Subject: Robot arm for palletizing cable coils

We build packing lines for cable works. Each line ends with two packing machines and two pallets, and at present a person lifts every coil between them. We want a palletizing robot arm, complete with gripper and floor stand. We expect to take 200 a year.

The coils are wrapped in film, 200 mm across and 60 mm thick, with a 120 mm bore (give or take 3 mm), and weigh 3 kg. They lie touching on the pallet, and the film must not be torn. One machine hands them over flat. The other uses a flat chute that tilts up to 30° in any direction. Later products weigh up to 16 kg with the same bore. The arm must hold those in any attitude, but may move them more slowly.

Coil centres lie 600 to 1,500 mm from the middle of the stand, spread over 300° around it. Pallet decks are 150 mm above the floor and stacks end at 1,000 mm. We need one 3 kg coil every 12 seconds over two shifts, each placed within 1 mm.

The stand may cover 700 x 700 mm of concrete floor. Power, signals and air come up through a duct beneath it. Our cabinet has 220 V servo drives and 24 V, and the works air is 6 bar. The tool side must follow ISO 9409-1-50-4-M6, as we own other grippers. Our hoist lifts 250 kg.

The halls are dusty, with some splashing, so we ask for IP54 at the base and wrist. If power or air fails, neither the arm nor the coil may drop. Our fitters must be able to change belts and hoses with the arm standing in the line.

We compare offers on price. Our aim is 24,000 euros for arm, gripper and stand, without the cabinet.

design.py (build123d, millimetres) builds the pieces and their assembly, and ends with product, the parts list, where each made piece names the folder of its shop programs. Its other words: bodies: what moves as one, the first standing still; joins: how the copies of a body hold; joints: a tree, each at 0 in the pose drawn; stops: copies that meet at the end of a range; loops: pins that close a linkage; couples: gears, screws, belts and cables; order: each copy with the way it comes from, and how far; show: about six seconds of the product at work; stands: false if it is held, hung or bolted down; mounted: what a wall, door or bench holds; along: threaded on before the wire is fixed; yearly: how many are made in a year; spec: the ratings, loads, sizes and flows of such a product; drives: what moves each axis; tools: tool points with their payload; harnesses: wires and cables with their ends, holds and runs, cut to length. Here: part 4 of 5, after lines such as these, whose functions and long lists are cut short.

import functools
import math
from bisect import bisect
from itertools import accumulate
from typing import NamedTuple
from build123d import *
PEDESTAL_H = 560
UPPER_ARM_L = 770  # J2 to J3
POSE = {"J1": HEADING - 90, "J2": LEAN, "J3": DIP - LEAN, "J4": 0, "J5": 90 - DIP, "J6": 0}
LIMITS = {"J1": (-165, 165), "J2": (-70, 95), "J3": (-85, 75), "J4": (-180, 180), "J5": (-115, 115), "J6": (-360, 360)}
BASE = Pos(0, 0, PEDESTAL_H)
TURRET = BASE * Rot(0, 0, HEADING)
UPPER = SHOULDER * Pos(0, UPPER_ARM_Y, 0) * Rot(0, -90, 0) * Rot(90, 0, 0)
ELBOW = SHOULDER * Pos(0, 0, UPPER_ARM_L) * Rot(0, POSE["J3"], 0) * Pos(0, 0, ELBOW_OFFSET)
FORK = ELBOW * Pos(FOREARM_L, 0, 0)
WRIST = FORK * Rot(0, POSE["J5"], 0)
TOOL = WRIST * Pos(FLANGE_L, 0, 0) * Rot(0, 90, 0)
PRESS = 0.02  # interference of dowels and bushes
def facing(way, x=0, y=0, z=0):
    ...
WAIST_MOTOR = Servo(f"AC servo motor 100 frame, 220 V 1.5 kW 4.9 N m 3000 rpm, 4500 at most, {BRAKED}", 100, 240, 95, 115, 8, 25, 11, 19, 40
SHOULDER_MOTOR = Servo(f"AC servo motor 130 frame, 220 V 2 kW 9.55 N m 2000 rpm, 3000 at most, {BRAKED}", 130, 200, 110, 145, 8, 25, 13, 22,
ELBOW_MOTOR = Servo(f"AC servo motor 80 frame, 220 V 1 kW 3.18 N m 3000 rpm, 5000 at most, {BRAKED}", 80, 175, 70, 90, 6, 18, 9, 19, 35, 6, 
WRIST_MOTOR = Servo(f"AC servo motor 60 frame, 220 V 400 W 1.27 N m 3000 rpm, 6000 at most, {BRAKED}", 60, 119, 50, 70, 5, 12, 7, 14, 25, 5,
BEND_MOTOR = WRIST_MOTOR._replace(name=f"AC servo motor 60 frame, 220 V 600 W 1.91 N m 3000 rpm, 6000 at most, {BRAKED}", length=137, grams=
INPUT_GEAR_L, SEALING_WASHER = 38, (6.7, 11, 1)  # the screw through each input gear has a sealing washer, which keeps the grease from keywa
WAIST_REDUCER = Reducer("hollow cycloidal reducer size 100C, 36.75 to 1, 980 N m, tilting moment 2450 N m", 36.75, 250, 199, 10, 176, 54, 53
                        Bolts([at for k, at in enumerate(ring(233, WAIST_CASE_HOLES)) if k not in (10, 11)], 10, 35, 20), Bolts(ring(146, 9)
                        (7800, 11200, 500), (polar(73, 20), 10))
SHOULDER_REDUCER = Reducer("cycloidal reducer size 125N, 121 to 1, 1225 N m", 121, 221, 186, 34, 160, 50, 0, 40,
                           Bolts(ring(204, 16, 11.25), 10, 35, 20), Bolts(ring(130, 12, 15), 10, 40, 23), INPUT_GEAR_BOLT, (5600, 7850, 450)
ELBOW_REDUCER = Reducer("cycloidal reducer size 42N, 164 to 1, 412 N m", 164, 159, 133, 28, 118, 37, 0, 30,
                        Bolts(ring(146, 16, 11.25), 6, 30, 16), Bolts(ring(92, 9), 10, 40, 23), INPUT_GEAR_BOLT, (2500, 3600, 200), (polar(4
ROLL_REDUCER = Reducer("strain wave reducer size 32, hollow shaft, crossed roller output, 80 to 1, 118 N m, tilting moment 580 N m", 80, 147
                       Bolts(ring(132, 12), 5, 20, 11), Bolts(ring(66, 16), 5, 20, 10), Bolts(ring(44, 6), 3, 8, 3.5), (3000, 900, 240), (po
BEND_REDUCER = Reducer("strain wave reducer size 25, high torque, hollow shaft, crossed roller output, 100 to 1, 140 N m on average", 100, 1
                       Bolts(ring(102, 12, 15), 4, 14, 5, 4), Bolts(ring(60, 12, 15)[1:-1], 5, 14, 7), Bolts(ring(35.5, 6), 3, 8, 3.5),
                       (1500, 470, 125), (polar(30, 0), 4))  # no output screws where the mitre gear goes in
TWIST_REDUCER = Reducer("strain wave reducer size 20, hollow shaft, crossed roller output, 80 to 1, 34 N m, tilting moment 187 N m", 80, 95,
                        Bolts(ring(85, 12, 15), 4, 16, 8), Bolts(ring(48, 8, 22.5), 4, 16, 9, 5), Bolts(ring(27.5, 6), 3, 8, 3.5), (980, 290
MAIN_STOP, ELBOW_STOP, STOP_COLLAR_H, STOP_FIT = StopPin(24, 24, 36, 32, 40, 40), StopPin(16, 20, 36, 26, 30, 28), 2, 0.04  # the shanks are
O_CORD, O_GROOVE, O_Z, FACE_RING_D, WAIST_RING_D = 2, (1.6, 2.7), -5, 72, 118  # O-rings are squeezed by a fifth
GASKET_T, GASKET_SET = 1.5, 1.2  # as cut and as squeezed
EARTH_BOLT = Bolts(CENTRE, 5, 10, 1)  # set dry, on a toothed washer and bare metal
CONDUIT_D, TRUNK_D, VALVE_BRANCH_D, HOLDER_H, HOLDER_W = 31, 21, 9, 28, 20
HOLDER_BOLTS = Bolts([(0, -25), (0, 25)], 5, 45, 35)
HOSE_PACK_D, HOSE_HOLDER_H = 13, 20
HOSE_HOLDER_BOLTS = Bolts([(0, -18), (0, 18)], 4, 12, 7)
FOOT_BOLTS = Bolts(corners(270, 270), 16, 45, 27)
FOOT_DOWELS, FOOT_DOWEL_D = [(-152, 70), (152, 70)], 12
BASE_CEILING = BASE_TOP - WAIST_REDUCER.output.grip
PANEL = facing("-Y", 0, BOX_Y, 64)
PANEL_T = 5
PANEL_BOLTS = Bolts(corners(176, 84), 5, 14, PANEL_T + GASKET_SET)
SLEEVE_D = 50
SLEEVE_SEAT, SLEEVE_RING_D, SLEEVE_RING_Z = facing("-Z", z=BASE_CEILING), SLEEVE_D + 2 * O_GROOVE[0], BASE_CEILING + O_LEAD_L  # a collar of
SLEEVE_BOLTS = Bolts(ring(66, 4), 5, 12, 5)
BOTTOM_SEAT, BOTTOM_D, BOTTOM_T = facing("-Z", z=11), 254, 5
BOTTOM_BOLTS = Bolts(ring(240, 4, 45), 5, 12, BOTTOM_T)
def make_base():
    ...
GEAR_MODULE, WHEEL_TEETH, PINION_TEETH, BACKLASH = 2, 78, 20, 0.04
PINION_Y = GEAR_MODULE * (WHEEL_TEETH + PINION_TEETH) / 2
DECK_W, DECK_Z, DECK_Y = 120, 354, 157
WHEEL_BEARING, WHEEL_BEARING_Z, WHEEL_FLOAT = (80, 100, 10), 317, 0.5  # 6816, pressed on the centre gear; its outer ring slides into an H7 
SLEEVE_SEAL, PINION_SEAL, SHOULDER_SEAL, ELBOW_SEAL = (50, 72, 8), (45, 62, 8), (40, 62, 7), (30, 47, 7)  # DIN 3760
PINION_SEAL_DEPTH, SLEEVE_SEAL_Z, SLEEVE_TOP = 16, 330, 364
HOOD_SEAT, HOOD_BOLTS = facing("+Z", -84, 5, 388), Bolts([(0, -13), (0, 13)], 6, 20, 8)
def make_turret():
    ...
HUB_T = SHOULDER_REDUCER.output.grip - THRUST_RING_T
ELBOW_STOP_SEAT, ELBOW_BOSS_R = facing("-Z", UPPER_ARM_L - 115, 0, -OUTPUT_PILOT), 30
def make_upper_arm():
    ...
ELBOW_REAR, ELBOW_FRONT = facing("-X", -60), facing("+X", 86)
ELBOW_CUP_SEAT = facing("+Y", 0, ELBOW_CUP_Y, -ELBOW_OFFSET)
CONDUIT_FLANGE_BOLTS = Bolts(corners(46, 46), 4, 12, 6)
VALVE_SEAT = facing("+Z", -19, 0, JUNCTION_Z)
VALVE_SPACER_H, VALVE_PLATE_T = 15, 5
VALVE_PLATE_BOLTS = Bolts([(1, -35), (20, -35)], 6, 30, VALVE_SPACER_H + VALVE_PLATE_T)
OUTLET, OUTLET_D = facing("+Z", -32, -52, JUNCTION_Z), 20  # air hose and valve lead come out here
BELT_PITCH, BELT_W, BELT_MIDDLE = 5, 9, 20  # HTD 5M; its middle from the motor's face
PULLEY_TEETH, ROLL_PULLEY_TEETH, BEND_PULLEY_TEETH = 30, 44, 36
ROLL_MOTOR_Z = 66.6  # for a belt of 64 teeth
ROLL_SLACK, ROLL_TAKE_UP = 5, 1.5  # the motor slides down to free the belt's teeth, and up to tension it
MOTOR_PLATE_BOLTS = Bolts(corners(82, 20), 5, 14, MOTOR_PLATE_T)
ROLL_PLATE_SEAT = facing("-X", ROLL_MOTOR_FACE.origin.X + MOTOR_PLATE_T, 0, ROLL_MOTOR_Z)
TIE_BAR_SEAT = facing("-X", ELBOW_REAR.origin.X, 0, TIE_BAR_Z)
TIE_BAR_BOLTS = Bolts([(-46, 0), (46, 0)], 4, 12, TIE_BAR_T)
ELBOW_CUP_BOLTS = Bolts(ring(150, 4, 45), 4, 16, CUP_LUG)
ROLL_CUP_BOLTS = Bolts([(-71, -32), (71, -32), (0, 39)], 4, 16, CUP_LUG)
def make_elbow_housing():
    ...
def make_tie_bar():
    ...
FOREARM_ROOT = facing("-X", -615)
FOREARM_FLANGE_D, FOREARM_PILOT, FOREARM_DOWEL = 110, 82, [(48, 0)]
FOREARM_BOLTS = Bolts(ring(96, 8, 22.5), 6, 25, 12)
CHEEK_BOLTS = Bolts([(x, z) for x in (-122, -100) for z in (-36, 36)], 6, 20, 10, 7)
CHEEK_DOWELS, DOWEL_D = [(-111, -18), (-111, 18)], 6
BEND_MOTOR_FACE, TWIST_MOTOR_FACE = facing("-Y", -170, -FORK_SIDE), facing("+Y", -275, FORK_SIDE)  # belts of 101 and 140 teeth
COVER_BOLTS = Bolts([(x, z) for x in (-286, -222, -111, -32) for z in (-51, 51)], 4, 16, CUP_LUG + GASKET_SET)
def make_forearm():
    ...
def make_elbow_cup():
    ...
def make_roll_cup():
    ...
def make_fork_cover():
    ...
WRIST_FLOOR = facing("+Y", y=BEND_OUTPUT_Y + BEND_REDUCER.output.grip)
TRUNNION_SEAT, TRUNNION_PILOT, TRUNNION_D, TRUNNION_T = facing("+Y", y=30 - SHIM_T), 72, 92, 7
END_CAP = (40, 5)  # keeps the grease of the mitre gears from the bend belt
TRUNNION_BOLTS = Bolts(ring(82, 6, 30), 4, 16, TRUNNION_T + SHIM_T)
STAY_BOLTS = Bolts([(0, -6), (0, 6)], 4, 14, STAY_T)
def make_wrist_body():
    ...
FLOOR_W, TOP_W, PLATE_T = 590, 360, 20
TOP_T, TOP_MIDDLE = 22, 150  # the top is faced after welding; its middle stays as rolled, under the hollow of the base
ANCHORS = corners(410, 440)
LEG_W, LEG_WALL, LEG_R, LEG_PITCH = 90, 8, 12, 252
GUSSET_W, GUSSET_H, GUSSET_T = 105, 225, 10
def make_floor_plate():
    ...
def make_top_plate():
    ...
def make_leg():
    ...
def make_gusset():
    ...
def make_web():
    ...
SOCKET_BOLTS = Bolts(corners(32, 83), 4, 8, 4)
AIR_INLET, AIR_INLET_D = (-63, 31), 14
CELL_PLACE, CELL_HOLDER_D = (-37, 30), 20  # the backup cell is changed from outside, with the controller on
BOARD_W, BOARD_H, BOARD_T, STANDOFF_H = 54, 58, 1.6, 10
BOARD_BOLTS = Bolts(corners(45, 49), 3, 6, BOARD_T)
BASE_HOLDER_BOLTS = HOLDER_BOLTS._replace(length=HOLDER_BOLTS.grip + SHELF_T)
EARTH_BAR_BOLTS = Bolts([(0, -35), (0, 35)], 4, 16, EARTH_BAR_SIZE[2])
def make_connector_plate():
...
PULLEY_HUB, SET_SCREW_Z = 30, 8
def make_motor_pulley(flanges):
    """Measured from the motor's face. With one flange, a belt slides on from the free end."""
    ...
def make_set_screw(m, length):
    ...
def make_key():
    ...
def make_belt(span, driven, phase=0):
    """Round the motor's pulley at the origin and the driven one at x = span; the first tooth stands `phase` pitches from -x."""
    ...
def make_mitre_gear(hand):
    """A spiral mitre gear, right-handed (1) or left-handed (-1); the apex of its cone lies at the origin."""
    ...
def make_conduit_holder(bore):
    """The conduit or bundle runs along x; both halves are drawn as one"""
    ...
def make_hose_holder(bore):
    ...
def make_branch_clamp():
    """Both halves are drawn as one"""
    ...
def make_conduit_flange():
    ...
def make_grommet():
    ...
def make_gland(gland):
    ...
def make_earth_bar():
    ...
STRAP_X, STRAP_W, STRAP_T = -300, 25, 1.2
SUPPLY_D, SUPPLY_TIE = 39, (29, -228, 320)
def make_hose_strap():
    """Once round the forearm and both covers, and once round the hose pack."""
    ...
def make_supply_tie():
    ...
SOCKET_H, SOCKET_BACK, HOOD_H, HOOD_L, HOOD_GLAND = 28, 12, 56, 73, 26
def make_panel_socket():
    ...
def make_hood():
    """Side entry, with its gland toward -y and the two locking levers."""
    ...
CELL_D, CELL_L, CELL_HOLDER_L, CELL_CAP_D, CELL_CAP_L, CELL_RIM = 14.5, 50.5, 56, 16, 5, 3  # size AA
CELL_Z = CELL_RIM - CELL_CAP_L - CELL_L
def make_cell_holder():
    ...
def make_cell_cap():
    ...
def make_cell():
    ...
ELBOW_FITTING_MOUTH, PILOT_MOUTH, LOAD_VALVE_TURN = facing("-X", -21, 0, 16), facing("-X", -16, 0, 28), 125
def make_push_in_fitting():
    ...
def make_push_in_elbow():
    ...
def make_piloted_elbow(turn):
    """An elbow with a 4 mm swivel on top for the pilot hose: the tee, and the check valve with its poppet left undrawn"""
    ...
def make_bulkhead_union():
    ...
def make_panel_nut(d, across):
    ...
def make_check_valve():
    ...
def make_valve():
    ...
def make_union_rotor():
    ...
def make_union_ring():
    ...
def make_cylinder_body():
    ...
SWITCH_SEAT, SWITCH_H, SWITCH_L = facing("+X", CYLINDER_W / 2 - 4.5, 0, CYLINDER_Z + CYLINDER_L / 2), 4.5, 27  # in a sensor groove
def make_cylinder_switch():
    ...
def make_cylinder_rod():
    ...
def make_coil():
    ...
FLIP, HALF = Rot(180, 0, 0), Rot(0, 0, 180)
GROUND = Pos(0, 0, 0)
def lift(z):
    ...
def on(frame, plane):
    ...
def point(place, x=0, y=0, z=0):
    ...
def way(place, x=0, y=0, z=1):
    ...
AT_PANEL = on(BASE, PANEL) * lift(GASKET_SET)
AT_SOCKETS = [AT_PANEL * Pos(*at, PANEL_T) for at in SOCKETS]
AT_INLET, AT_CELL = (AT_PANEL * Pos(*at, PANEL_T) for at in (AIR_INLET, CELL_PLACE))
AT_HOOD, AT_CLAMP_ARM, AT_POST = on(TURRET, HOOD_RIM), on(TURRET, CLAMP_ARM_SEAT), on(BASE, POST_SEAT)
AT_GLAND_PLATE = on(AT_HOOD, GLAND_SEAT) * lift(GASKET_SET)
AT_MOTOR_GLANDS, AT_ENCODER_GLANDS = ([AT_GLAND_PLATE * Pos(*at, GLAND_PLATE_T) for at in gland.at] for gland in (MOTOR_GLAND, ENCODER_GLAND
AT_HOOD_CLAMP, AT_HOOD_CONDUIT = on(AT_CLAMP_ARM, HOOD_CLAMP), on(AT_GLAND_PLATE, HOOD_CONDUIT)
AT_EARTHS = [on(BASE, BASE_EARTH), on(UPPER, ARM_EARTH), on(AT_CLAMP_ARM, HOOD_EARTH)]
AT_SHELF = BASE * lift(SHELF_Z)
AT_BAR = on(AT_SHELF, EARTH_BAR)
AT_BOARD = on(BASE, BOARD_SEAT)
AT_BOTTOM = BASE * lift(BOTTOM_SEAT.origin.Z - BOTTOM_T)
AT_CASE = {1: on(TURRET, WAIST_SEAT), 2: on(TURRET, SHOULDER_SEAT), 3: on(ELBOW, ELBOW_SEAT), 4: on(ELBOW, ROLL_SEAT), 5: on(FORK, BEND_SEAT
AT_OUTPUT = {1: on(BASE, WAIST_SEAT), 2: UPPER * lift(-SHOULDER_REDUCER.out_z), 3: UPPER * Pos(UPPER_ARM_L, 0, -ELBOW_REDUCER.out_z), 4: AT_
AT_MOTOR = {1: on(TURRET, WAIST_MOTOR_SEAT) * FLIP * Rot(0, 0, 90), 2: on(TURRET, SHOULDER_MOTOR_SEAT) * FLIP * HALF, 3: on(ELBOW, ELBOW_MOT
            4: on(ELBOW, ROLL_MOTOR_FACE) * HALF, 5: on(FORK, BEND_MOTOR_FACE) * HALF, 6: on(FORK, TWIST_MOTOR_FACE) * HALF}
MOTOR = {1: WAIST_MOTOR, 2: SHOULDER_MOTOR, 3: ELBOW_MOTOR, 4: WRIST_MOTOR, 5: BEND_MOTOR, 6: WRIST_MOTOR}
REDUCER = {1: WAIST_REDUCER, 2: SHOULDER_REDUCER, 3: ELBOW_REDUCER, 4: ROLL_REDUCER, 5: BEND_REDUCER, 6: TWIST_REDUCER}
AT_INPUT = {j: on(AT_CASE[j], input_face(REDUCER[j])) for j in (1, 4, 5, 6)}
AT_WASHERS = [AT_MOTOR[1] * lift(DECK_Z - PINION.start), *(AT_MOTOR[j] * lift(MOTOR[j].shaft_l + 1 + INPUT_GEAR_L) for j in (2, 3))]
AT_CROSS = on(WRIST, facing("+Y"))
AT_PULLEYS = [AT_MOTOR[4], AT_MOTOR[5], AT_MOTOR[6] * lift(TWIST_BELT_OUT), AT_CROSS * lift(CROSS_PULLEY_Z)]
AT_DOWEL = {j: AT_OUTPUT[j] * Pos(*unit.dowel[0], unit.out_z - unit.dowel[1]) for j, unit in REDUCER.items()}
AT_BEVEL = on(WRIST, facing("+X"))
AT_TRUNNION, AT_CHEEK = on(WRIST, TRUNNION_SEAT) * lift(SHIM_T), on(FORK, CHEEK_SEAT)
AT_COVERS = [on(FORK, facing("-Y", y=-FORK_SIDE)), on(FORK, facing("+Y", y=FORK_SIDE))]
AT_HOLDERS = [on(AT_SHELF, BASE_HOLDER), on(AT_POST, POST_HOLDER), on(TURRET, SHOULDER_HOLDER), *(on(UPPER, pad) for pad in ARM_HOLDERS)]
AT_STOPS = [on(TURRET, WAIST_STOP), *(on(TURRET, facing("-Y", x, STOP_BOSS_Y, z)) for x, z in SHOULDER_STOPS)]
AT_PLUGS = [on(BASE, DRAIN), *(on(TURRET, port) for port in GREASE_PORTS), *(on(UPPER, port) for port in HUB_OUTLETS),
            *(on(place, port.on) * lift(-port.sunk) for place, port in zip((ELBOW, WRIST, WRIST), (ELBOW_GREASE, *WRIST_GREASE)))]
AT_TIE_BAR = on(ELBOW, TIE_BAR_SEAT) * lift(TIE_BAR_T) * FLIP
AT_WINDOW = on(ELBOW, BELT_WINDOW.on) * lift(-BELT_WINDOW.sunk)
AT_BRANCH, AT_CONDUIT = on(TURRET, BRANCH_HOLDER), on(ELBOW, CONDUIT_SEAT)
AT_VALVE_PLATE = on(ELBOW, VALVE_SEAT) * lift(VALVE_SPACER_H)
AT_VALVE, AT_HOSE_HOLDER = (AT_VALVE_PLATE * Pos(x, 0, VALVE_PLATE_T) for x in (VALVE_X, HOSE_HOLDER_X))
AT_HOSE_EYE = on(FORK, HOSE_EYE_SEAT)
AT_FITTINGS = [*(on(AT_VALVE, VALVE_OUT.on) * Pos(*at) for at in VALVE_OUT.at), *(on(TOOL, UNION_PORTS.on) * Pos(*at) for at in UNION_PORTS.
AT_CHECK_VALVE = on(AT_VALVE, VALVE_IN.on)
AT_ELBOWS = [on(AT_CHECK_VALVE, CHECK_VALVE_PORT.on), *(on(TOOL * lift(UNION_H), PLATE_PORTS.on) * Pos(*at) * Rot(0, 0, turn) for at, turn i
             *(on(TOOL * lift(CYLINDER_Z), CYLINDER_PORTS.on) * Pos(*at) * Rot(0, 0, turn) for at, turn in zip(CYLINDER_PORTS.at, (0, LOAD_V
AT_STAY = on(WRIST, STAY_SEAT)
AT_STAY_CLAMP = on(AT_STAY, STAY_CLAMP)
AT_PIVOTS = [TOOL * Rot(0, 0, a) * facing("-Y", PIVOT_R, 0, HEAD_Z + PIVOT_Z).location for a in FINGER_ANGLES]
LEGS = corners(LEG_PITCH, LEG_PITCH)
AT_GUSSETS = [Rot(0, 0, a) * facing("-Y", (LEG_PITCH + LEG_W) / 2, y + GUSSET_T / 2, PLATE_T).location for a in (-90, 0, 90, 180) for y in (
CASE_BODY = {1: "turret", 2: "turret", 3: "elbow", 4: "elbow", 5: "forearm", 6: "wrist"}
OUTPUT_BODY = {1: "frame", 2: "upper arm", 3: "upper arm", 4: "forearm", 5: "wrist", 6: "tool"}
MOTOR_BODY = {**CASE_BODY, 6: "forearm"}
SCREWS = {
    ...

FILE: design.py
    **{f"input {j}": (f"rotor {j}", AT_MOTOR[j] * lift(MOTOR[j].shaft_l + 1), REDUCER[j].input) for j in (2, 3)},
    **{f"motor {j}": (MOTOR_BODY[j], AT_MOTOR[j] * FLIP, MOTOR[j].bolts) for j in MOTOR},
    "pinion": ("rotor 1", AT_MOTOR[1] * lift(DECK_Z - PINION.start), PINION_BOLT),
    "plate 4": ("elbow", on(ELBOW, ROLL_PLATE_SEAT), MOTOR_PLATE_BOLTS),
    **{f"plate {j}": ("forearm", AT_MOTOR[j], MOTOR_PLATE_BOLTS) for j in (5, 6)},
    **{f"holder {k + 1}": (name, AT_HOLDERS[k], HOLDER_BOLTS if k > 1 else BASE_HOLDER_BOLTS) for k, name in enumerate(["frame", "frame", "turret", "upper arm", "upper arm"])},
    **{f"socket {k + 1}": ("frame", at, SOCKET_BOLTS) for k, at in enumerate(AT_SOCKETS)},
    **{f"cover {k + 1}": ("forearm", at, COVER_BOLTS) for k, at in enumerate(AT_COVERS)},
    "sleeve": ("frame", BASE * lift(BASE_CEILING) * FLIP, SLEEVE_BOLTS),
    "bottom": ("frame", on(BASE, BOTTOM_SEAT), BOTTOM_BOLTS),
    "panel": ("frame", on(BASE, PANEL), PANEL_BOLTS),
    "earth bar": ("frame", AT_BAR, EARTH_BAR_BOLTS),
    "base earth": ("frame", AT_EARTHS[0], EARTH_BOLT),
    "arm earth": ("upper arm", AT_EARTHS[1], EARTH_BOLT),
    "board": ("frame", AT_BOARD, BOARD_BOLTS),
    "branch": ("turret", AT_BRANCH, HOSE_HOLDER_BOLTS),
    "hood": ("turret", on(TURRET, HOOD_SEAT), HOOD_BOLTS),
    "gland plate": ("turret", on(AT_HOOD, GLAND_SEAT), GLAND_PLATE_BOLTS),
    "hood clamp": ("turret", AT_HOOD_CLAMP, HOSE_HOLDER_BOLTS),
    "hood conduit": ("turret", AT_HOOD_CONDUIT, CONDUIT_FLANGE_BOLTS),
    "hood earth": ("turret", AT_EARTHS[2], EARTH_BOLT),
    "conduit": ("elbow", AT_CONDUIT, CONDUIT_FLANGE_BOLTS),
    "elbow cup": ("elbow", on(ELBOW, ELBOW_CUP_SEAT), ELBOW_CUP_BOLTS),
    "roll cup": ("elbow", on(ELBOW, ELBOW_REAR), ROLL_CUP_BOLTS),
    "tie bar": ("elbow", on(ELBOW, TIE_BAR_SEAT), TIE_BAR_BOLTS),
    "valve plate": ("elbow", on(ELBOW, VALVE_SEAT), VALVE_PLATE_BOLTS),
    "valve": ("elbow", AT_VALVE, VALVE_BOLTS),
    "hose holder": ("elbow", AT_HOSE_HOLDER, HOSE_HOLDER_BOLTS),
    "hose eye": ("forearm", AT_HOSE_EYE, HOSE_HOLDER_BOLTS),
    "guard": ("forearm", AT_CASE[4] * lift(HUB_FLOOR_Z), GUARD_BOLTS),
    "forearm": ("forearm", on(FORK, FOREARM_ROOT) * FLIP, FOREARM_BOLTS),
    "cheek": ("forearm", AT_CHEEK, CHEEK_BOLTS),
    "trunnion": ("wrist", on(WRIST, TRUNNION_SEAT), TRUNNION_BOLTS),
    "stay": ("wrist", AT_STAY, STAY_BOLTS._replace(at=[(x, y) for x in (0, STAY_L) for _, y in STAY_BOLTS.at])),
    "stay clamp": ("wrist", AT_STAY_CLAMP, HOSE_HOLDER_BOLTS),
    "tool": ("tool", TOOL, TOOL_BOLTS),
    "cylinder": ("tool", TOOL * lift(CYLINDER_Z), CYLINDER_BOLTS),
    "stem": ("tool", TOOL * lift(STEM_Z) * FLIP, STEM_BOLTS),
    "head": ("tool", TOOL * lift(STEM_Z + STEM_L), STEM_BOLTS),
    "spool": ("push rod", TOOL * lift(SPOOL_Z), SPOOL_BOLT),
}
SCREW_PLACES, SCREW_NAMES = {}, {}
for key, (_, face, bolts) in SCREWS.items():
    for x, y in bolts.at:
        SCREW_PLACES.setdefault((bolts.m, bolts.length), []).append(face * Pos(x, y, bolts.grip))
        SCREW_NAMES.setdefault(key, []).append(f"Screw M{bolts.m}x{bolts.length}-{len(SCREW_PLACES[bolts.m, bolts.length])}")


def copies(piece, places):
    return [place * piece for place in places]


def cap_screws(m, length):
    return copies(make_cap_screw(m, length), SCREW_PLACES[m, length])


def cycloidal_bearings(j):
    return copies(make_cycloidal_bearing(REDUCER[j]), [AT_CASE[j] * lift(z) for z in main_bearings(REDUCER[j])[0]])


if __name__ == "__main__":
    wrist_motors = [AT_MOTOR[4], AT_MOTOR[6]]
    shaft_bearings = [AT_TRUNNION * lift(z) for z in (TRUNNION.inside[0][1] - SHAFT_BEARING[2], TRUNNION.inside[1][1])]
    assembly = Compound(children=[
        GROUND * make_floor_plate(),  # Floor plate-1
        *copies(make_leg(), [Pos(x, y, PLATE_T) for x, y in LEGS]),  # Leg
        *copies(make_gusset(), AT_GUSSETS),  # Gusset
        *copies(make_web(), [facing("-Y", 0, y + GUSSET_T / 2, PLATE_T).location for y in (-LEG_PITCH / 2, LEG_PITCH / 2)]),  # Web
        lift(PEDESTAL_H - TOP_T) * make_top_plate(),  # Top plate-1
        *copies(make_pin(16, ANCHOR_L), [Pos(x, y) for x, y in ANCHORS]),  # Anchor stud
        *copies(make_ring(17, 30, WASHER_T), [*(Pos(x, y, PLATE_T) for x, y in ANCHORS), *(BASE * Pos(x, y, FOOT_BOLTS.grip - WASHER_T) for x, y in FOOT_BOLTS.at)]),  # Washer M16
        *copies(make_anchor_nut(), [Pos(x, y, PLATE_T + WASHER_T) for x, y in ANCHORS]),  # Anchor nut
        *copies(make_pin(FOOT_DOWEL_D, 40), [BASE * Pos(x, y, -18) for x, y in FOOT_DOWELS]),  # Foot dowel

        BASE * make_base(),  # Base-1
        BASE * make_cable_sleeve(),  # Cable sleeve-1
        BASE * lift(SLEEVE_RING_Z + O_GROOVE[1] / 2) * make_o_ring(SLEEVE_D + O_GROOVE[0]),  # Sleeve O-ring-1
        BASE * make_sleeve_liner(),  # Sleeve liner-1
        AT_BOTTOM * make_bottom_cover(),  # Bottom cover-1
        AT_POST * make_clamp_post(),  # Clamp post-1
        AT_PANEL * make_connector_plate(),  # Connector plate-1
        on(BASE, PANEL) * lift((GASKET_SET - GASKET_T) / 2) * make_panel_gasket(),  # Panel gasket-1
        AT_SHELF * make_clamp_shelf(),  # Clamp shelf-1
        AT_BAR * make_earth_bar(),  # Earth bar-1
        *copies(make_panel_socket(), AT_SOCKETS),  # Panel socket
        *copies(make_hood(), [at * lift(SOCKET_H) for at in AT_SOCKETS]),  # Plug hood
        AT_INLET * make_bulkhead_union(),  # Air inlet-1
        AT_INLET * FLIP * lift(PANEL_T) * make_panel_nut(AIR_INLET_D, 17),  # Air inlet nut-1
        AT_CELL * make_cell_holder(),  # Cell holder-1
        AT_CELL * FLIP * lift(PANEL_T) * make_panel_nut(CELL_HOLDER_D, 24),  # Cell holder nut-1
        AT_CELL * lift(CELL_Z) * make_cell(),  # Backup cell-1
        AT_CELL * lift(CELL_RIM) * make_cell_cap(),  # Cell holder cap-1
        *copies(make_ring(5.3, 10, EARTH_BOLT.grip), AT_EARTHS),  # Earth washer
        *copies(make_standoff(), [AT_BOARD * Pos(x, y, -STANDOFF_H) for x, y in BOARD_BOLTS.at]),  # Standoff
        AT_BOARD * make_encoder_board(),  # Encoder board-1

        AT_CASE[1] * make_cycloidal_case(WAIST_REDUCER),  # J1 reducer case-1
        AT_OUTPUT[1] * make_cycloidal_carrier(WAIST_REDUCER),  # J1 reducer output-1
        AT_CASE[1] * make_waist_input(),  # J1 reducer input-1
        *cycloidal_bearings(1),  # J1 main bearing
        AT_CASE[1] * lift(O_Z) * make_o_ring(WAIST_REDUCER.body - O_GROOVE[0]),  # J1 O-ring-1
        AT_OUTPUT[1] * lift(WAIST_REDUCER.out_z - O_GROOVE[0] / 2) * make_o_ring(WAIST_RING_D),  # J1 output O-ring-1
        TURRET * make_turret(),  # Turret-1
        TURRET * make_centre_gear(),  # Centre gear-1
        TURRET * lift(WHEEL_BEARING_Z) * make_bearing_ring(WHEEL_BEARING, True),  # Gear bearing outer ring-1
        TURRET * lift(WHEEL_BEARING_Z) * make_bearing_ring(WHEEL_BEARING, False),  # Gear bearing inner ring-1
        TURRET * lift(SLEEVE_SEAL_Z + SLEEVE_SEAL[2]) * FLIP * make_shaft_seal(SLEEVE_SEAL, True),  # Sleeve seal-1
        TURRET * Pos(0, PINION_Y) * Rot(0, 0, -90) * make_waist_pinion(),  # Waist pinion-1
        *copies(make_ring(*SEALING_WASHER), AT_WASHERS),  # Pinion washer
        AT_MOTOR[1] * lift(PINION_SEAL_DEPTH - PINION_SEAL[2]) * make_shaft_seal(PINION_SEAL),  # J1 input seal-1
        AT_MOTOR[1] * make_servo_stator(WAIST_MOTOR),  # Waist motor stator-1
        AT_MOTOR[1] * make_servo_rotor(WAIST_MOTOR),  # Waist motor rotor-1
        AT_MOTOR[1] * make_servo_brake(WAIST_MOTOR),  # Waist motor brake-1
        AT_MOTOR[1] * make_servo_encoder(WAIST_MOTOR),  # Waist motor encoder-1
        TURRET * make_standpipe(),  # Standpipe-1
        TURRET * lift(STANDPIPE_RING_Z) * make_o_ring(STANDPIPE_SPIGOT - O_GROOVE[0]),  # Standpipe O-ring-1
        AT_HOOD * make_cable_hood(),  # Cable hood-1
        on(AT_HOOD, GLAND_SEAT) * lift((GASKET_SET - GASKET_T) / 2) * make_hood_gasket(),  # Hood gasket-1
        AT_GLAND_PLATE * make_gland_plate(),  # Gland plate-1
        AT_CLAMP_ARM * make_clamp_arm(),  # Clamp arm-1
        AT_HOOD_CLAMP * make_hose_holder(TRUNK_D),  # Hood clamp-1
        *copies(make_gland(MOTOR_GLAND), AT_MOTOR_GLANDS),  # Motor gland
        *copies(make_panel_nut(MOTOR_GLAND.m, MOTOR_GLAND.across), [at * FLIP * lift(GLAND_PLATE_T) for at in AT_MOTOR_GLANDS]),  # Motor gland nut
        *copies(make_gland(ENCODER_GLAND), AT_ENCODER_GLANDS),  # Encoder gland
        *copies(make_panel_nut(ENCODER_GLAND.m, ENCODER_GLAND.across), [at * FLIP * lift(GLAND_PLATE_T) for at in AT_ENCODER_GLANDS]),  # Encoder gland nut

        AT_CASE[2] * make_cycloidal_case(SHOULDER_REDUCER),  # J2 reducer case-1
        AT_OUTPUT[2] * make_cycloidal_carrier(SHOULDER_REDUCER),  # J2 reducer output-1
        AT_MOTOR[2] * make_input_gear(SHOULDER_REDUCER, SHOULDER_MOTOR),  # J2 reducer input-1
        *cycloidal_bearings(2),  # J2 main bearing
        AT_CASE[2] * lift(O_Z) * make_o_ring(SHOULDER_REDUCER.body - O_GROOVE[0]),  # J2 O-ring-1
        AT_MOTOR[2] * lift(8) * make_shaft_seal(SHOULDER_SEAL),  # J2 input seal-1
        AT_MOTOR[2] * make_servo_stator(SHOULDER_MOTOR),  # Shoulder motor stator-1
        AT_MOTOR[2] * make_servo_rotor(SHOULDER_MOTOR),  # Shoulder motor rotor-1
        AT_MOTOR[2] * make_servo_brake(SHOULDER_MOTOR),  # Shoulder motor brake-1
        AT_MOTOR[2] * make_servo_encoder(SHOULDER_MOTOR),  # Shoulder motor encoder-1
        UPPER * make_upper_arm(),  # Upper arm-1
        UPPER * lift(HUB_T) * make_shoulder_thrust_ring(),  # Shoulder thrust ring-1
        UPPER * Pos(UPPER_ARM_L, 0, HUB_T) * make_elbow_thrust_ring(),  # Elbow thrust ring-1

        AT_CASE[3] * make_cycloidal_case(ELBOW_REDUCER),  # J3 reducer case-1
        AT_OUTPUT[3] * make_cycloidal_carrier(ELBOW_REDUCER),  # J3 reducer output-1
        AT_MOTOR[3] * make_input_gear(ELBOW_REDUCER, ELBOW_MOTOR),  # J3 reducer input-1
        *cycloidal_bearings(3),  # J3 main bearing
        AT_CASE[3] * lift(O_Z) * make_o_ring(ELBOW_REDUCER.body - O_GROOVE[0]),  # J3 O-ring-1
        AT_MOTOR[3] * lift(7) * make_shaft_seal(ELBOW_SEAL),  # J3 input seal-1
        AT_MOTOR[3] * make_servo_stator(ELBOW_MOTOR),  # Elbow motor stator-1
        AT_MOTOR[3] * make_servo_rotor(ELBOW_MOTOR),  # Elbow motor rotor-1
        AT_MOTOR[3] * make_servo_brake(ELBOW_MOTOR),  # Elbow motor brake-1
        AT_MOTOR[3] * make_servo_encoder(ELBOW_MOTOR),  # Elbow motor encoder-1
        ELBOW * make_elbow_housing(),  # Elbow housing-1
        on(ELBOW, ELBOW_CUP_SEAT) * make_elbow_cup(),  # Elbow cup-1
        on(ELBOW, ELBOW_REAR) * make_roll_cup(),  # Roll cup-1
        AT_TIE_BAR * make_tie_bar(),  # Tie bar-1

        *copies(make_servo_stator(WRIST_MOTOR), wrist_motors),  # Wrist motor stator
        *copies(make_servo_rotor(WRIST_MOTOR), wrist_motors),  # Wrist motor rotor
        *copies(make_servo_brake(WRIST_MOTOR), wrist_motors),  # Wrist motor brake
        *copies(make_servo_encoder(WRIST_MOTOR), wrist_motors),  # Wrist motor encoder
        AT_MOTOR[5] * make_servo_stator(BEND_MOTOR),  # Bend motor stator-1
        AT_MOTOR[5] * make_servo_rotor(BEND_MOTOR),  # Bend motor rotor-1
        AT_MOTOR[5] * make_servo_brake(BEND_MOTOR),  # Bend motor brake-1
        AT_MOTOR[5] * make_servo_encoder(BEND_MOTOR),  # Bend motor encoder-1
        AT_MOTOR[4] * make_roll_motor_plate(),  # Roll motor plate-1
        *copies(make_wrist_motor_plate(), [AT_MOTOR[5], AT_MOTOR[6]]),  # Wrist motor plate
        *copies(make_motor_pulley(2), AT_PULLEYS[1:3]),  # Keyed pulley
        *copies(make_motor_pulley(1), AT_PULLEYS[::3]),  # Open pulley
        *copies(make_set_screw(4, 8), [on(at, facing("+Y", 0, PULLEY_HUB / 2, SET_SCREW_Z)) for at in AT_PULLEYS]),  # Pulley set screw
        AT_MOTOR[4] * lift(BELT_MIDDLE) * Rot(0, 0, 90) * make_belt(ROLL_MOTOR_Z, ROLL_PULLEY_TEETH, 0.5),  # J4 belt-1
        AT_MOTOR[5] * lift(BELT_MIDDLE) * HALF * make_belt(-BEND_MOTOR_FACE.origin.X, BEND_PULLEY_TEETH),  # J5 belt-1
        AT_PULLEYS[2] * lift(BELT_MIDDLE) * HALF * make_belt(-TWIST_MOTOR_FACE.origin.X, PULLEY_TEETH),  # J6 belt-1

        AT_CASE[4] * make_wave_housing(ROLL_REDUCER),  # J4 reducer case-1
        AT_OUTPUT[4] * make_wave_output(ROLL_REDUCER),  # J4 reducer output-1
        AT_CASE[4] * make_wave_input(ROLL_REDUCER),  # J4 reducer input-1
        AT_INPUT[4] * make_roll_pulley(),  # Roll pulley-1
        AT_CASE[4] * make_roll_hub(),  # Roll hub-1
        AT_CASE[4] * make_guard_tube(),  # Guard tube-1
        FORK * make_forearm(),  # Forearm-1
        AT_CHEEK * make_fork_cheek(),  # Fork cheek-1
        *copies(make_pin(DOWEL_D, 16), [AT_CHEEK * Pos(x, y, -9) for x, y in CHEEK_DOWELS]),  # Cheek dowel
        AT_CHEEK * make_shaft_seal(CHEEK_SEAL),  # Cheek seal-1
        AT_CHEEK * lift(CHEEK_SEAL[2]) * make_bearing_ring(CHEEK_BEARING, True),  # Cheek bearing outer ring-1
        AT_CHEEK * lift(CHEEK_SEAL[2]) * make_bearing_ring(CHEEK_BEARING, False),  # Cheek bearing inner ring-1
        AT_TRUNNION * lift(SNAP_GROOVE[0]) * make_snap_ring(),  # Snap ring-1
        *copies(make_cover_gasket(), [at * lift((GASKET_SET - GASKET_T) / 2) for at in AT_COVERS]),  # Cover gasket
        *copies(make_fork_cover(), [at * lift(GASKET_SET) for at in AT_COVERS]),  # Fork cover

        AT_CASE[5] * make_wave_housing(BEND_REDUCER),  # J5 reducer case-1
        AT_OUTPUT[5] * make_wave_output(BEND_REDUCER),  # J5 reducer output-1
        AT_CASE[5] * make_wave_input(BEND_REDUCER),  # J5 reducer input-1
        AT_INPUT[5] * make_bend_pulley(),  # Bend pulley-1
        WRIST * make_wrist_body(),  # Wrist body-1
        on(WRIST, WRIST_FLOOR) * lift(-END_CAP[1]) * make_end_cap(),  # End cap-1
        on(WRIST, TRUNNION_SEAT) * make_trunnion_shim(),  # Trunnion shim-1
        AT_TRUNNION * make_trunnion(),  # Trunnion-1
        *copies(make_bearing_ring(SHAFT_BEARING, True), shaft_bearings),  # Shaft bearing outer ring
        *copies(make_bearing_ring(SHAFT_BEARING, False), shaft_bearings),  # Shaft bearing inner ring
        AT_CROSS * make_cross_shaft(),  # Cross shaft-1
        on(AT_CROSS, facing("+X", CROSS_KEY_FLOOR, 0, CROSS_KEY_Z)) * make_key(),  # Key-1

        AT_CROSS * make_mitre_gear(1),  # Right-hand mitre gear-1
        AT_BEVEL * make_mitre_gear(-1),  # Left-hand mitre gear-1
        *copies(make_pin(MITRE_PIN_D + PRESS, 20), [on(at, facing("+X", -10, 0, MITRE_PIN_Z)) for at in (AT_CROSS, AT_BEVEL)]),  # Gear pin
        AT_BEVEL * make_bevel_shaft(),  # Bevel shaft-1
        AT_INPUT[6] * make_bevel_shim(),  # Bevel shim-1
        AT_CASE[6] * make_wave_housing(TWIST_REDUCER),  # J6 reducer case-1
        AT_OUTPUT[6] * make_wave_output(TWIST_REDUCER),  # J6 reducer output-1
        AT_CASE[6] * make_wave_input(TWIST_REDUCER),  # J6 reducer input-1
        TOOL * make_tool_flange(),  # Tool flange-1

        *copies(make_o_ring(FACE_RING_D), [AT_OUTPUT[j] * lift(REDUCER[j].out_z - O_GROOVE[0] / 2) for j in (2, 3)]),  # Output O-ring
        *copies(make_pin(10, 20), [AT_DOWEL[j] for j in (1, 2, 3)]),  # Output dowel
        *copies(make_pin(DOWEL_D, 12), [AT_DOWEL[4], AT_CASE[4] * Pos(*FOREARM_DOWEL[0], HUB_END - DOWEL_D)]),  # Roll dowel
        *copies(make_pin(4, 8), [AT_DOWEL[5], AT_DOWEL[6]]),  # Wrist dowel
        *copies(make_main_stop_pin(), AT_STOPS),  # Main stop pin
        *copies(make_buffer(MAIN_STOP), AT_STOPS),  # Stop buffer
        on(UPPER, ELBOW_STOP_SEAT) * make_stop_bush(),  # Stop bush-1
        on(UPPER, ELBOW_STOP_SEAT) * make_elbow_stop_pin(),  # Elbow stop pin-1
        on(UPPER, ELBOW_STOP_SEAT) * make_buffer(ELBOW_STOP),  # Elbow stop buffer-1
        AT_WINDOW * make_window_plug(),  # Window plug-1
        *copies(make_grease_plug(), AT_PLUGS),  # Grease plug
        *copies(make_conduit_holder(TRUNK_D), AT_HOLDERS[:2]),  # Trunk clamp
        *copies(make_conduit_holder(CONDUIT_D), AT_HOLDERS[2:]),  # Conduit holder
        AT_BRANCH * make_branch_clamp(),  # Branch clamp-1
        *copies(make_conduit_flange(), [AT_CONDUIT, AT_HOOD_CONDUIT]),  # Conduit flange
        on(ELBOW, OUTLET) * make_grommet(),  # Grommet-1
        *copies(make_ring(6.4, 14, VALVE_SPACER_H), [on(ELBOW, VALVE_SEAT) * Pos(x, y) for x, y in VALVE_PLATE_BOLTS.at]),  # Spacer
        AT_VALVE_PLATE * make_valve_plate(),  # Valve plate-1
        AT_VALVE * make_valve(),  # Valve-1
        AT_CHECK_VALVE * make_check_valve(),  # Check valve-1
        *copies(make_push_in_elbow(), AT_ELBOWS[:3]),  # Push-in elbow
        AT_ELBOWS[3] * make_piloted_elbow(0),  # Push-in tee-1
        AT_ELBOWS[4] * make_piloted_elbow(-LOAD_VALVE_TURN),  # Load valve-1
        *copies(make_push_in_fitting(), AT_FITTINGS),  # Push-in fitting
        *copies(make_hose_holder(HOSE_PACK_D), [AT_HOSE_HOLDER, AT_STAY_CLAMP]),  # Hose clamp
        AT_HOSE_EYE * make_hose_holder(HOSE_PACK_D + 7),  # Hose eye-1
        on(FORK, facing("+X", STRAP_X)) * make_hose_strap(),  # Hose strap-1
        Pos(*SUPPLY_TIE) * make_supply_tie(),  # Supply tie-1

        TOOL * make_union_rotor(),  # Air union rotor-1
        TOOL * make_union_ring(),  # Air union ring-1
        AT_STAY * make_union_stay(),  # Union stay-1
        *copies(make_pin(DOWEL_D, 12), [TOOL * Pos(*ISO_DOWEL[0], z - 6) for z in (0, UNION_H)]),  # Tool dowel
        TOOL * lift(UNION_H) * make_cylinder_plate(),  # Cylinder plate-1
        TOOL * lift(CYLINDER_Z) * make_cylinder_body(),  # Cylinder body-1
        TOOL * lift(CYLINDER_Z) * make_cylinder_rod(),  # Cylinder rod-1
        on(TOOL, SWITCH_SEAT) * make_cylinder_switch(),  # Cylinder switch-1
        TOOL * lift(ROD_Z) * make_push_rod(),  # Push rod-1
        TOOL * lift(STEM_PLATE_Z) * make_stem_plate(),  # Stem plate-1
        TOOL * lift(STEM_Z) * make_stem(),  # Stem-1
        TOOL * lift(HEAD_Z) * make_gripper_head(),  # Gripper head-1
        TOOL * lift(HEAD_Z + STEM_PILOT_H) * make_ring(ROD_D + 0.06, BUSH_D + PRESS, STEM_BOLTS.grip),  # Rod bush-1
        TOOL * lift(SPOOL_Z) * make_spool(),  # Spool-1
        *copies(make_finger(), [at * lift(-FINGER_T / 2) for at in AT_PIVOTS]),  # Finger
        *copies(make_finger_pad(), [at * Pos(PAD_R, PAD_Z + PAD_L / 2) * Rot(0, 90, 0) for at in AT_PIVOTS]),  # Finger pad
        *copies(make_pin(DOWEL_D, HEAD_ARM_W), [at * lift(-HEAD_ARM_W / 2) for at in AT_PIVOTS]),  # Finger pin
        TOOL * lift(GRIP_Z - COIL_H / 2) * make_coil(),  # Cable coil-1

        *cap_screws(3, 6),  # Screw M3x6
        *cap_screws(3, 8),  # Screw M3x8
        *cap_screws(3, 25),  # Screw M3x25
        *cap_screws(4, 8),  # Screw M4x8
        *cap_screws(4, 12),  # Screw M4x12
        *cap_screws(4, 14),  # Screw M4x14
        *cap_screws(4, 16),  # Screw M4x16
        *cap_screws(5, 10),  # Screw M5x10
        *cap_screws(5, 12),  # Screw M5x12
        *cap_screws(5, 14),  # Screw M5x14
        *cap_screws(5, 20),  # Screw M5x20
        *cap_screws(5, 40),  # Screw M5x40
        *cap_screws(5, 45),  # Screw M5x45
        *cap_screws(6, 18),  # Screw M6x18
        *cap_screws(6, 20),  # Screw M6x20
        *cap_screws(6, 25),  # Screw M6x25
        *cap_screws(6, 30),  # Screw M6x30
        *cap_screws(6, 50),  # Screw M6x50
        *cap_screws(6, 100),  # Screw M6x100
        *cap_screws(8, 25),  # Screw M8x25
        *cap_screws(10, 35),  # Screw M10x35
        *cap_screws(10, 40),  # Screw M10x40
        *cap_screws(12, 40),  # Screw M12x40
        *cap_screws(16, 45),  # Screw M16x45
    ])


# ---------------------------------------------------------------- Bodies, joints and order of assembly
def some(name, *numbers):
    return [f"{name}-{k}" for k in numbers]


def every(name, count):
    return some(name, *range(1, count + 1))


def motor(j, *parts):
    name = {1: "Waist", 2: "Shoulder", 3: "Elbow", 5: "Bend"}.get(j, "Wrist")
    return [f"{name} motor {part}-{1 + (j == 6)}" for part in parts or ("stator", "rotor", "brake", "encoder")]


def reducer(j, *parts):
    return [f"J{j} reducer {part}-1" for part in parts] + (every(f"J{j} main bearing", 2) if j < 4 and "case" in parts else [])


def rings(name, k=1):
    return [f"{name} outer ring-{k}", f"{name} inner ring-{k}"]


PULLEYS = ["Open pulley-1", "Keyed pulley-1", "Keyed pulley-2", "Open pulley-2"]
MITRE_GEARS = ["Right-hand mitre gear-1", "Left-hand mitre gear-1"]
CYLINDER_FITTINGS = [*some("Push-in elbow", 2, 3), "Push-in tee-1", "Load valve-1"]
GLANDS, GLAND_NUTS = ([*every(f"Motor {name}", 2), *every(f"Encoder {name}", 2)] for name in ("gland", "gland nut"))
BODIES = {
    "frame": ["Floor plate-1", "Base-1"],
    "turret": ["Turret-1", "J1 O-ring-1", "J2 O-ring-1", "Gear bearing outer ring-1", "Sleeve seal-1", "J1 input seal-1", "J2 input seal-1", *every("Main stop pin", 3), *every("Stop buffer", 3), *some("Grease plug", 2, 3),
               "Conduit holder-1", "Branch clamp-1", "Standpipe-1", "Standpipe O-ring-1", "Cable hood-1", "Hood gasket-1", "Gland plate-1", "Clamp arm-1", "Hood clamp-1", "Earth washer-3", "Conduit flange-2",
               *GLANDS, *GLAND_NUTS],
    "upper arm": ["Upper arm-1", "Shoulder thrust ring-1", "Elbow thrust ring-1", "Stop bush-1", "Elbow stop pin-1", "Elbow stop buffer-1", *every("Output O-ring", 2), *some("Output dowel", 2, 3), *some("Grease plug", 4, 5),
                  "Earth washer-2", *some("Conduit holder", 2, 3)],
    "elbow": ["Elbow housing-1", "J3 O-ring-1", "J3 input seal-1", "Elbow cup-1", "Roll cup-1", "Roll motor plate-1", "J4 belt-1", "Tie bar-1", "Grease plug-6", "Window plug-1", "Conduit flange-1", "Grommet-1", *every("Spacer", 2),
              "Valve plate-1", "Valve-1", "Check valve-1", "Push-in elbow-1", *every("Push-in fitting", 2), "Hose clamp-1"],
    "forearm": ["Roll hub-1", *every("Roll dowel", 2), "Guard tube-1", "Forearm-1", "Fork cheek-1", *every("Cheek dowel", 2), "Cheek seal-1", "Cheek bearing outer ring-1", *every("Wrist motor plate", 2), "J5 belt-1", "J6 belt-1",
                *every("Cover gasket", 2), *every("Fork cover", 2), "Hose eye-1", "Hose strap-1"],
    "wrist": ["Wrist body-1", "Wrist dowel-1", *some("Grease plug", 7, 8), "End cap-1", "Trunnion shim-1", "Trunnion-1", "Cheek bearing inner ring-1", "Snap ring-1", *every("Shaft bearing outer ring", 2), "Union stay-1",
              "Hose clamp-2", "Air union ring-1", *some("Push-in fitting", 3, 4)],
    "tool": ["Tool flange-1", "Wrist dowel-2", "Air union rotor-1", *every("Tool dowel", 2), "Cylinder plate-1", "Cylinder body-1", "Cylinder switch-1", "Stem plate-1", "Stem-1", "Gripper head-1", "Rod bush-1", *CYLINDER_FITTINGS,
             *every("Finger pin", 3), "Cable coil-1"],
    "push rod": ["Cylinder rod-1", "Push rod-1", "Spool-1"],
    **{f"finger {k}": [f"Finger-{k}", f"Finger pad-{k}"] for k in (1, 2, 3)},
    "input 1": ["J1 reducer input-1", "Centre gear-1", "Gear bearing inner ring-1"],
    "input 4": ["J4 reducer input-1", "Roll pulley-1"],
    "input 5": ["J5 reducer input-1", "Bend pulley-1"],
    "input 6": ["J6 reducer input-1", "Bevel shim-1", "Bevel shaft-1", MITRE_GEARS[1], "Gear pin-2"],
    "cross shaft": ["Cross shaft-1", MITRE_GEARS[0], "Gear pin-1", "Key-1", PULLEYS[3], "Pulley set screw-4", *every("Shaft bearing inner ring", 2)],
    "rotor 1": ["Waist pinion-1", "Pinion washer-1"],
    **{f"rotor {j}": [*reducer(j, "input"), f"Pinion washer-{j}"] for j in (2, 3)},
    **{f"rotor {j}": [PULLEYS[j - 4], f"Pulley set screw-{j - 3}"] for j in (4, 5, 6)},
}
for j in MOTOR:
    BODIES[MOTOR_BODY[j]] += motor(j, "stator", "brake", "encoder")
    BODIES[f"rotor {j}"] += motor(j, "rotor")
    BODIES[CASE_BODY[j]] += reducer(j, "case")
    BODIES[OUTPUT_BODY[j]] += reducer(j, "output")
for key, (name, _, _) in SCREWS.items():
    BODIES[name] += SCREW_NAMES[key]


def hinge(name, parent, child, place, axis=(0, 0, 1)):
    limits = {"range": [end - POSE[name] for end in LIMITS[name]]} if name in LIMITS else {}
    return {"name": name, "type": "hinge", "on": parent, "moves": child, "at": point(place), "axis": way(place, *axis), **limits}


JOINTS = [
    hinge("J1", "frame", "turret", AT_CASE[1], (0, 0, -1)),
    hinge("J2", "turret", "upper arm", AT_CASE[2], (0, 0, -1)),
    hinge("J3", "upper arm", "elbow", AT_CASE[3], (0, 0, -1)),
    hinge("J4", "elbow", "forearm", AT_CASE[4]),
    hinge("J5", "forearm", "wrist", FORK, (0, 1, 0)),
    hinge("J6", "wrist", "tool", AT_CASE[6]),
    *(hinge(f"J{j} input", CASE_BODY[j], f"input {j}", AT_INPUT[j]) for j in AT_INPUT),
    hinge("cross shaft", "wrist", "cross shaft", AT_TRUNNION),
    *(hinge(f"J{j} rotor", MOTOR_BODY[j], f"rotor {j}", AT_MOTOR[j]) for j in MOTOR),
    {"name": "grip", "type": "slide", "on": "tool", "moves": "push rod", "at": point(TOOL, z=STEM_PLATE_Z), "axis": way(TOOL), "range": [-GRIP_TRAVEL, 0]},  # with no coil it runs on to the stroke's end
    *(hinge(f"finger {k + 1}", "tool", f"finger {k + 1}", at) for k, at in enumerate(AT_PIVOTS)),
]
COUPLES = [
    *({"follows": f"J{j} input" if j in AT_INPUT else f"J{j} rotor", "drive": f"J{j}", "ratio": sense * REDUCER[j].ratio, "between": reducer(j, "input", "output"), "unit": True}
      for j, sense in {1: -1, 2: -1, 3: 1, 4: 1, 5: 1, 6: 1}.items()),
    {"follows": "J1 rotor", "drive": "J1 input", "ratio": WHEEL_TEETH / PINION_TEETH, "between": ["Waist pinion-1", "Centre gear-1"]},
    {"follows": "J4 rotor", "drive": "J4 input", "between": [PULLEYS[0], "Roll pulley-1"], "belt": "J4 belt-1"},
    {"follows": "J5 rotor", "drive": "J5 input", "between": [PULLEYS[1], "Bend pulley-1"], "belt": "J5 belt-1"},
    {"follows": "cross shaft", "drive": "J6 input", "ratio": 1, "between": MITRE_GEARS},
    {"follows": "J6 rotor", "drive": "cross shaft", "between": PULLEYS[2:], "belt": "J6 belt-1"},  # this rotor also turns once for each turn of J5
]
DOWELS = dict(enumerate([*every("Output dowel", 3), "Roll dowel-1", *every("Wrist dowel", 2)], 1))
JOINS = [
    *([f"Leg-{k}", plate_name, "weld"] for k in (1, 2, 3, 4) for plate_name in ("Floor plate-1", "Top plate-1")),
    *([f"Gusset-{k}", other, "weld"] for k in range(1, 9) for other in ("Floor plate-1", f"Leg-{k // 2 % 4 + 1}")),
    *([f"Web-{k}", other, "weld"] for k in (1, 2) for other in ("Floor plate-1", f"Leg-{2 * k - 1}", f"Leg-{2 * k}")),
    ["Clamp shelf-1", "Connector plate-1", "weld"], ["Clamp post-1", "Bottom cover-1", "weld"], ["Clamp arm-1", "Gland plate-1", "weld"],
    ["Snap ring-1", "Trunnion-1", "snap"], ["Hose strap-1", "Forearm-1", "tie"],
    *([name, *reducer(j, "output"), "press"] for j, name in DOWELS.items()),
    *([f"Main stop pin-{k}", other, "press"] for k in (1, 2, 3) for other in ("Turret-1", f"Stop buffer-{k}")),
    *([f"Foot dowel-{k}", "Top plate-1", "press"] for k in (1, 2)),
    *([f"Cheek dowel-{k}", "Forearm-1", "press"] for k in (1, 2)),
    *([f"Shaft bearing outer ring-{k}", "Trunnion-1", "press"] for k in (1, 2)),
    *([f"Finger pin-{k}", "Gripper head-1", "press"] for k in (1, 2, 3)),
    *([f"Finger pad-{k}", f"Finger-{k}", "glue"] for k in (1, 2, 3)),
    *([a, b, "press"] for a, b in [("Gear bearing inner ring-1", "Centre gear-1"), ("Sleeve seal-1", "Turret-1"), ("J1 input seal-1", "Turret-1"), ("J2 input seal-1", "Turret-1"),
                                   ("J3 input seal-1", "Elbow housing-1"), ("Cheek seal-1", "Fork cheek-1"), ("Cheek bearing inner ring-1", "Trunnion-1"),
                                   ("Gear pin-1", "Cross shaft-1"), ("Gear pin-2", "Bevel shaft-1"), ("End cap-1", "Wrist body-1"), ("Rod bush-1", "Gripper head-1"),
                                   ("Tool dowel-1", "Air union rotor-1"), ("Tool dowel-2", "Cylinder plate-1"), ("Roll dowel-2", "Roll hub-1"),
                                   ("Stop bush-1", "Upper arm-1"), ("Elbow stop pin-1", "Stop bush-1"), ("Elbow stop pin-1", "Elbow stop buffer-1"), ("Standpipe-1", "Turret-1")]),
]


def put(place, travel, *names):
    """These copies come in along z of that place: from above it, or from below if travel is negative."""
    return {"put": list(names), "from": way(place, z=math.copysign(1, travel)), "travel": abs(travel)}


def move(place, x=0, y=0, z=0):
    """A straight move along the axes of that place."""
    return [math.hypot(x, y, z) * v for v in way(place, x, y, z)]


def screw(key):
    _, face, bolts = SCREWS[key]
    return put(face, bolts.length + bolts.sunk + 5, *SCREW_NAMES[key])


def group(name, first, *steps):
    return {"group": name, "steps": [{"put": first}, *steps]}


def wound(name):
    """A strap; or an endless belt, which is hooked over its motor's pulley, slid on to the open one, and tensioned by moving the motor."""
    return {"put": [name], "in_place": "wound"}


def inward(place, rise, names, at):
    """Each comes in toward the axis of that place, and then down."""
    return [{"put": [name], "path": [[rise * v for v in way(place)], [250 * v for v in way(place, x, y, 0)]]} for name, (x, y) in zip(names, at)]


HOLDERS = every("Trunk clamp", 2) + every("Conduit holder", 3)


def holder(k):
    return [put(AT_HOLDERS[k - 1], 90, HOLDERS[k - 1]), screw(f"holder {k}")]


def pulley(k):
    at = AT_PULLEYS[k - 1]
    return [put(at, 40, PULLEYS[k - 1]), put(on(at, facing("+Y")), 30, f"Pulley set screw-{k}")]


def dowel(j):
    return put(AT_DOWEL[j], 20, DOWELS[j])


def plugs(*numbers):
    return [put(AT_PLUGS[k - 1], 70, f"Grease plug-{k}") for k in numbers]


def stop(k):
    return [put(AT_STOPS[k - 1], 60, f"{name}-{k}") for name in ("Main stop pin", "Stop buffer")]


ORDER = [
    group("centre gear", ["Centre gear-1"], put(TURRET, 20, *rings("Gear bearing"))),
    group("waist gear", reducer(1, "case", "output", "input"), put(TURRET, 40, "J1 O-ring-1"), put(TURRET, -20, "J1 output O-ring-1"), dowel(1), put(TURRET, 40, "@centre gear"), screw("input 1")),
    group("sleeve", ["Cable sleeve-1"], put(BASE, 180, "Sleeve O-ring-1"), put(BASE, 180, "Sleeve liner-1")),
    group("bottom", ["Bottom cover-1"], put(BASE, 20, "Clamp post-1"), *holder(2)),
    group("glands", ["Gland plate-1"], put(AT_GLAND_PLATE, -20, "Clamp arm-1"), put(AT_GLAND_PLATE, 30, "Conduit flange-2"), screw("hood conduit"),
          *(put(AT_GLAND_PLATE, travel, name) for pair in zip(GLANDS, GLAND_NUTS) for travel, name in zip((30, -140), pair)),
          put(AT_CLAMP_ARM, 60, "Hood clamp-1"), screw("hood clamp"), put(AT_CLAMP_ARM, 60, "Earth washer-3"), screw("hood earth")),
    group("waist", ["Turret-1"], put(TURRET, -170, "Standpipe-1"), put(TURRET, -110, "Sleeve seal-1"), put(TURRET, -110, "@waist gear"), screw("case 1"), *stop(1), *stop(2), *stop(3),
          put(BASE, -60, "Base-1"), screw("output 1"), put(BASE, -380, "@sleeve"), screw("sleeve"),
          put(BASE, -240, "Earth washer-1"), screw("base earth"), put(BASE, -90, "@bottom"), screw("bottom")),
    group("panel", ["Connector plate-1"], put(AT_PANEL, -20, "Clamp shelf-1"), put(AT_PANEL, 40, *every("Panel socket", 2)), screw("socket 1"), screw("socket 2"), put(AT_PANEL, 40, "Air inlet-1"), put(AT_PANEL, -30, "Air inlet nut-1"),
          put(AT_PANEL, 70, "Cell holder-1"), put(AT_PANEL, -70, "Cell holder nut-1"),
          put(AT_BAR, 100, "Earth bar-1"), screw("earth bar"), put(AT_BOARD, 20, *every("Standoff", 4)), put(AT_BOARD, 30, "Encoder board-1"), screw("board"), *holder(1)),
    group("drive 1", motor(1), put(AT_MOTOR[1], 70, "Waist pinion-1"), put(AT_MOTOR[1], 20, "Pinion washer-1"), screw("pinion")),
    *(group(f"drive {j}", motor(j), put(AT_MOTOR[j], 70, *reducer(j, "input")), put(AT_MOTOR[j], 20, f"Pinion washer-{j}"), screw(f"input {j}")) for j in (2, 3)),
    *(group(f"reducer {j}", reducer(j, "case", "output"), put(AT_CASE[j], -50, f"J{j} O-ring-1"), put(AT_CASE[j], 20, f"Output O-ring-{j - 1}"), dowel(j)) for j in (2, 3)),
    *(group(f"drive {j}", motor(j), put(AT_MOTOR[j], 40, name), screw(f"motor {j}"), *pulley(j - 3))
      for j, name in {4: "Roll motor plate-1", 5: "Wrist motor plate-1", 6: "Wrist motor plate-2"}.items()),
    *(group(f"reducer {j}", reducer(j, "case", "output", "input"), put(AT_INPUT[j], 30, name), screw(f"input {j}"), dowel(j)) for j, name in {4: "Roll pulley-1", 5: "Bend pulley-1"}.items()),
    group("reducer 6", reducer(6, "case", "output", "input"), dowel(6), put(AT_INPUT[6], 30, "Bevel shim-1"), put(AT_INPUT[6], 30, "Bevel shaft-1"), screw("input 6"),
          put(AT_INPUT[6], 30, MITRE_GEARS[1]), put(on(AT_BEVEL, facing("+X")), 40, "Gear pin-2")),
    # The J4 belt is hung on the roll pulley through the open rear; the motor follows at the low end of its slots, and is lifted into mesh.
    group("elbow", ["Elbow housing-1"], put(AT_CASE[3], 90, "@reducer 3"), screw("case 3"), put(AT_MOTOR[3], -80, "J3 input seal-1"), *plugs(6),
          put(AT_MOTOR[3], -150, "@drive 3"), screw("motor 3"), put(AT_CASE[4], 80, "@reducer 4"), screw("case 4"),
          {"put": ["J4 belt-1"], "path": [move(ELBOW, x=-50), move(ELBOW, z=6), move(ELBOW, x=-70)]}, {"put": ["@drive 4"], "path": [move(ELBOW, z=-ROLL_SLACK), move(ELBOW, x=-120)]}, screw("plate 4"),
          put(AT_TIE_BAR, -50, "Tie bar-1"), screw("tie bar"), put(AT_WINDOW, 20, "Window plug-1"),
          put(AT_CASE[4], 30, "Roll hub-1"), screw("output 4"), put(AT_CASE[4], 20, "Roll dowel-2"), put(AT_CASE[4], 190, "Guard tube-1"), screw("guard"), put(AT_CONDUIT, 30, "Conduit flange-1"), screw("conduit"), put(ELBOW, 30, "Grommet-1")),
    group("trunnion", ["Trunnion-1"], put(AT_TRUNNION, -20, *rings("Shaft bearing", 1)), put(AT_TRUNNION, 20, *rings("Shaft bearing", 2)), put(AT_TRUNNION, 60, "Cross shaft-1"),
          put(AT_TRUNNION, -30, MITRE_GEARS[0]), put(on(AT_CROSS, facing("+X")), 50, "Gear pin-1"), put(on(AT_CROSS, facing("+X")), 20, "Key-1")),
    group("cheek", ["Fork cheek-1"], put(AT_CHEEK, -20, "Cheek seal-1")),
    group("wrist", ["Wrist body-1"], put(AT_CHEEK, -40, "End cap-1"), *plugs(7, 8)),
    group("forearm", ["Forearm-1"], put(AT_CHEEK, 160, "@reducer 5"), screw("case 5"), put(AT_CHEEK, 120, "@wrist"), screw("output 5"), put(AT_CASE[6], 100, "@reducer 6"), screw("case 6"),
          put(AT_CHEEK, 60, "Trunnion shim-1"), {**put(AT_CHEEK, 60, "@trunnion"), "lead": MITRE_LEAD, "at": point(FORK)}, screw("trunnion"),
          put(AT_CHEEK, 30, *every("Cheek dowel", 2)), put(AT_CHEEK, 60, "@cheek"), screw("cheek"),
          put(AT_CHEEK, 50, *rings("Cheek bearing")), put(AT_CHEEK, 40, "Snap ring-1"), *pulley(4), put(TOOL, 30, "Tool flange-1"), screw("output 6")),
    group("upper arm", ["Upper arm-1"], put(UPPER, -50, "Stop bush-1"), put(UPPER, -50, "Elbow stop pin-1"), put(UPPER, -40, "Elbow stop buffer-1"), *plugs(4, 5), put(UPPER, 100, "Earth washer-2"), screw("arm earth")),
    group("valve", ["Valve-1"], put(AT_FITTINGS[0], 20, *some("Push-in fitting", 1, 2)), put(AT_CHECK_VALVE, 20, "Check valve-1"), put(AT_ELBOWS[0], 20, "Push-in elbow-1")),
    group("stay", ["Union stay-1"], put(AT_STAY_CLAMP, 30, "Hose clamp-2"), screw("stay clamp")),
    group("stem", ["Stem-1"], put(TOOL, -20, "Stem plate-1"), screw("stem"), put(TOOL, 20, "Gripper head-1"), screw("head"), put(TOOL, 60, "Rod bush-1")),
    *(group(f"finger {k + 1}", [f"Finger-{k + 1}"], put(on(at, facing("+X")), 20, f"Finger pad-{k + 1}")) for k, at in enumerate(AT_PIVOTS)),

    {"put": ["Floor plate-1"]}, put(GROUND, 50, *every("Leg", 4)), put(GROUND, 540, *every("Web", 2)), put(GROUND, 540, *every("Gusset", 8)), put(GROUND, 50, "Top plate-1"),
    put(GROUND, 80, *every("Anchor stud", 4)), put(GROUND, 80, *every("Washer M16", 4)), put(GROUND, 80, *every("Anchor nut", 4)), put(GROUND, 50, *every("Foot dowel", 2)),
    put(BASE, 60, "@waist"), *inward(BASE, 20, some("Washer M16", 5, 6, 7, 8), FOOT_BOLTS.at), *inward(BASE, 60, SCREW_NAMES["foot"], FOOT_BOLTS.at),
    put(BASE, 40, "J1 input seal-1"), *plugs(1, 2, 3), put(BASE, 90, "@drive 1"), screw("motor 1"),
    put(AT_CASE[2], 110, "@reducer 2"), screw("case 2"), put(AT_MOTOR[2], -40, "J2 input seal-1"), put(AT_MOTOR[2], -130, "@drive 2"), screw("motor 2"),
    put(UPPER, 60, "@upper arm"), put(UPPER, 100, "Shoulder thrust ring-1"), screw("output 2"), put(UPPER, -80, "@elbow"), put(UPPER, 100, "Elbow thrust ring-1"), screw("output 3"),
    put(AT_CASE[4], 40, "@forearm"), screw("forearm"),
    put(ELBOW, 20, *every("Spacer", 2)), put(ELBOW, 30, "Valve plate-1"), screw("valve plate"), put(ELBOW, 30, "@valve"), screw("valve"), put(ELBOW, 30, "Hose clamp-1"), screw("hose holder"),
    put(FORK, 30, "Hose eye-1"), screw("hose eye"), put(AT_BRANCH, 30, "Branch clamp-1"), screw("branch"),
    put(TURRET, 200, "Standpipe O-ring-1"), put(TURRET, 220, "Cable hood-1"), {"put": SCREW_NAMES["hood"], "path": [move(TURRET, z=30), move(TURRET, x=-80)]}, *holder(3), *holder(4), *holder(5),
    *(step for j in (5, 6) for step in (put(AT_MOTOR[j], 140, f"@drive {j}"), screw(f"plate {j}"), wound(f"J{j} belt-1"))),
    put(AT_GLAND_PLATE, 60, "Hood gasket-1"), put(AT_GLAND_PLATE, 180, "@glands"), screw("gland plate"),
    put(AT_PANEL, 30, "Panel gasket-1"), put(AT_PANEL, 170, "@panel"), screw("panel"), put(AT_MOTOR[3], -160, "Elbow cup-1"), screw("elbow cup"), put(AT_CASE[4], -80, "Roll cup-1"), screw("roll cup"),
    *(step for k, at in enumerate(AT_COVERS, 1) for step in (put(at, 50, f"Cover gasket-{k}"), put(at, 50, f"Fork cover-{k}"), screw(f"cover {k}"))), wound("Hose strap-1"),
    put(TOOL, 20, "Tool dowel-1"), put(TOOL, 30, "Air union rotor-1", "Air union ring-1"), put(TOOL, 20, "Tool dowel-2"), put(TOOL, 30, "Cylinder plate-1"), screw("tool"),
    put(AT_STAY, 30, "@stay"), screw("stay"), put(AT_FITTINGS[2], 20, *some("Push-in fitting", 3, 4)),
    put(TOOL, 30, "Cylinder body-1", "Cylinder rod-1", "Cylinder switch-1"), put(TOOL, 30, "Push rod-1"), put(TOOL, 300, "@stem"), *inward(TOOL, 105, SCREW_NAMES["cylinder"], CYLINDER_BOLTS.at), put(TOOL, 40, "Spool-1"), screw("spool"),
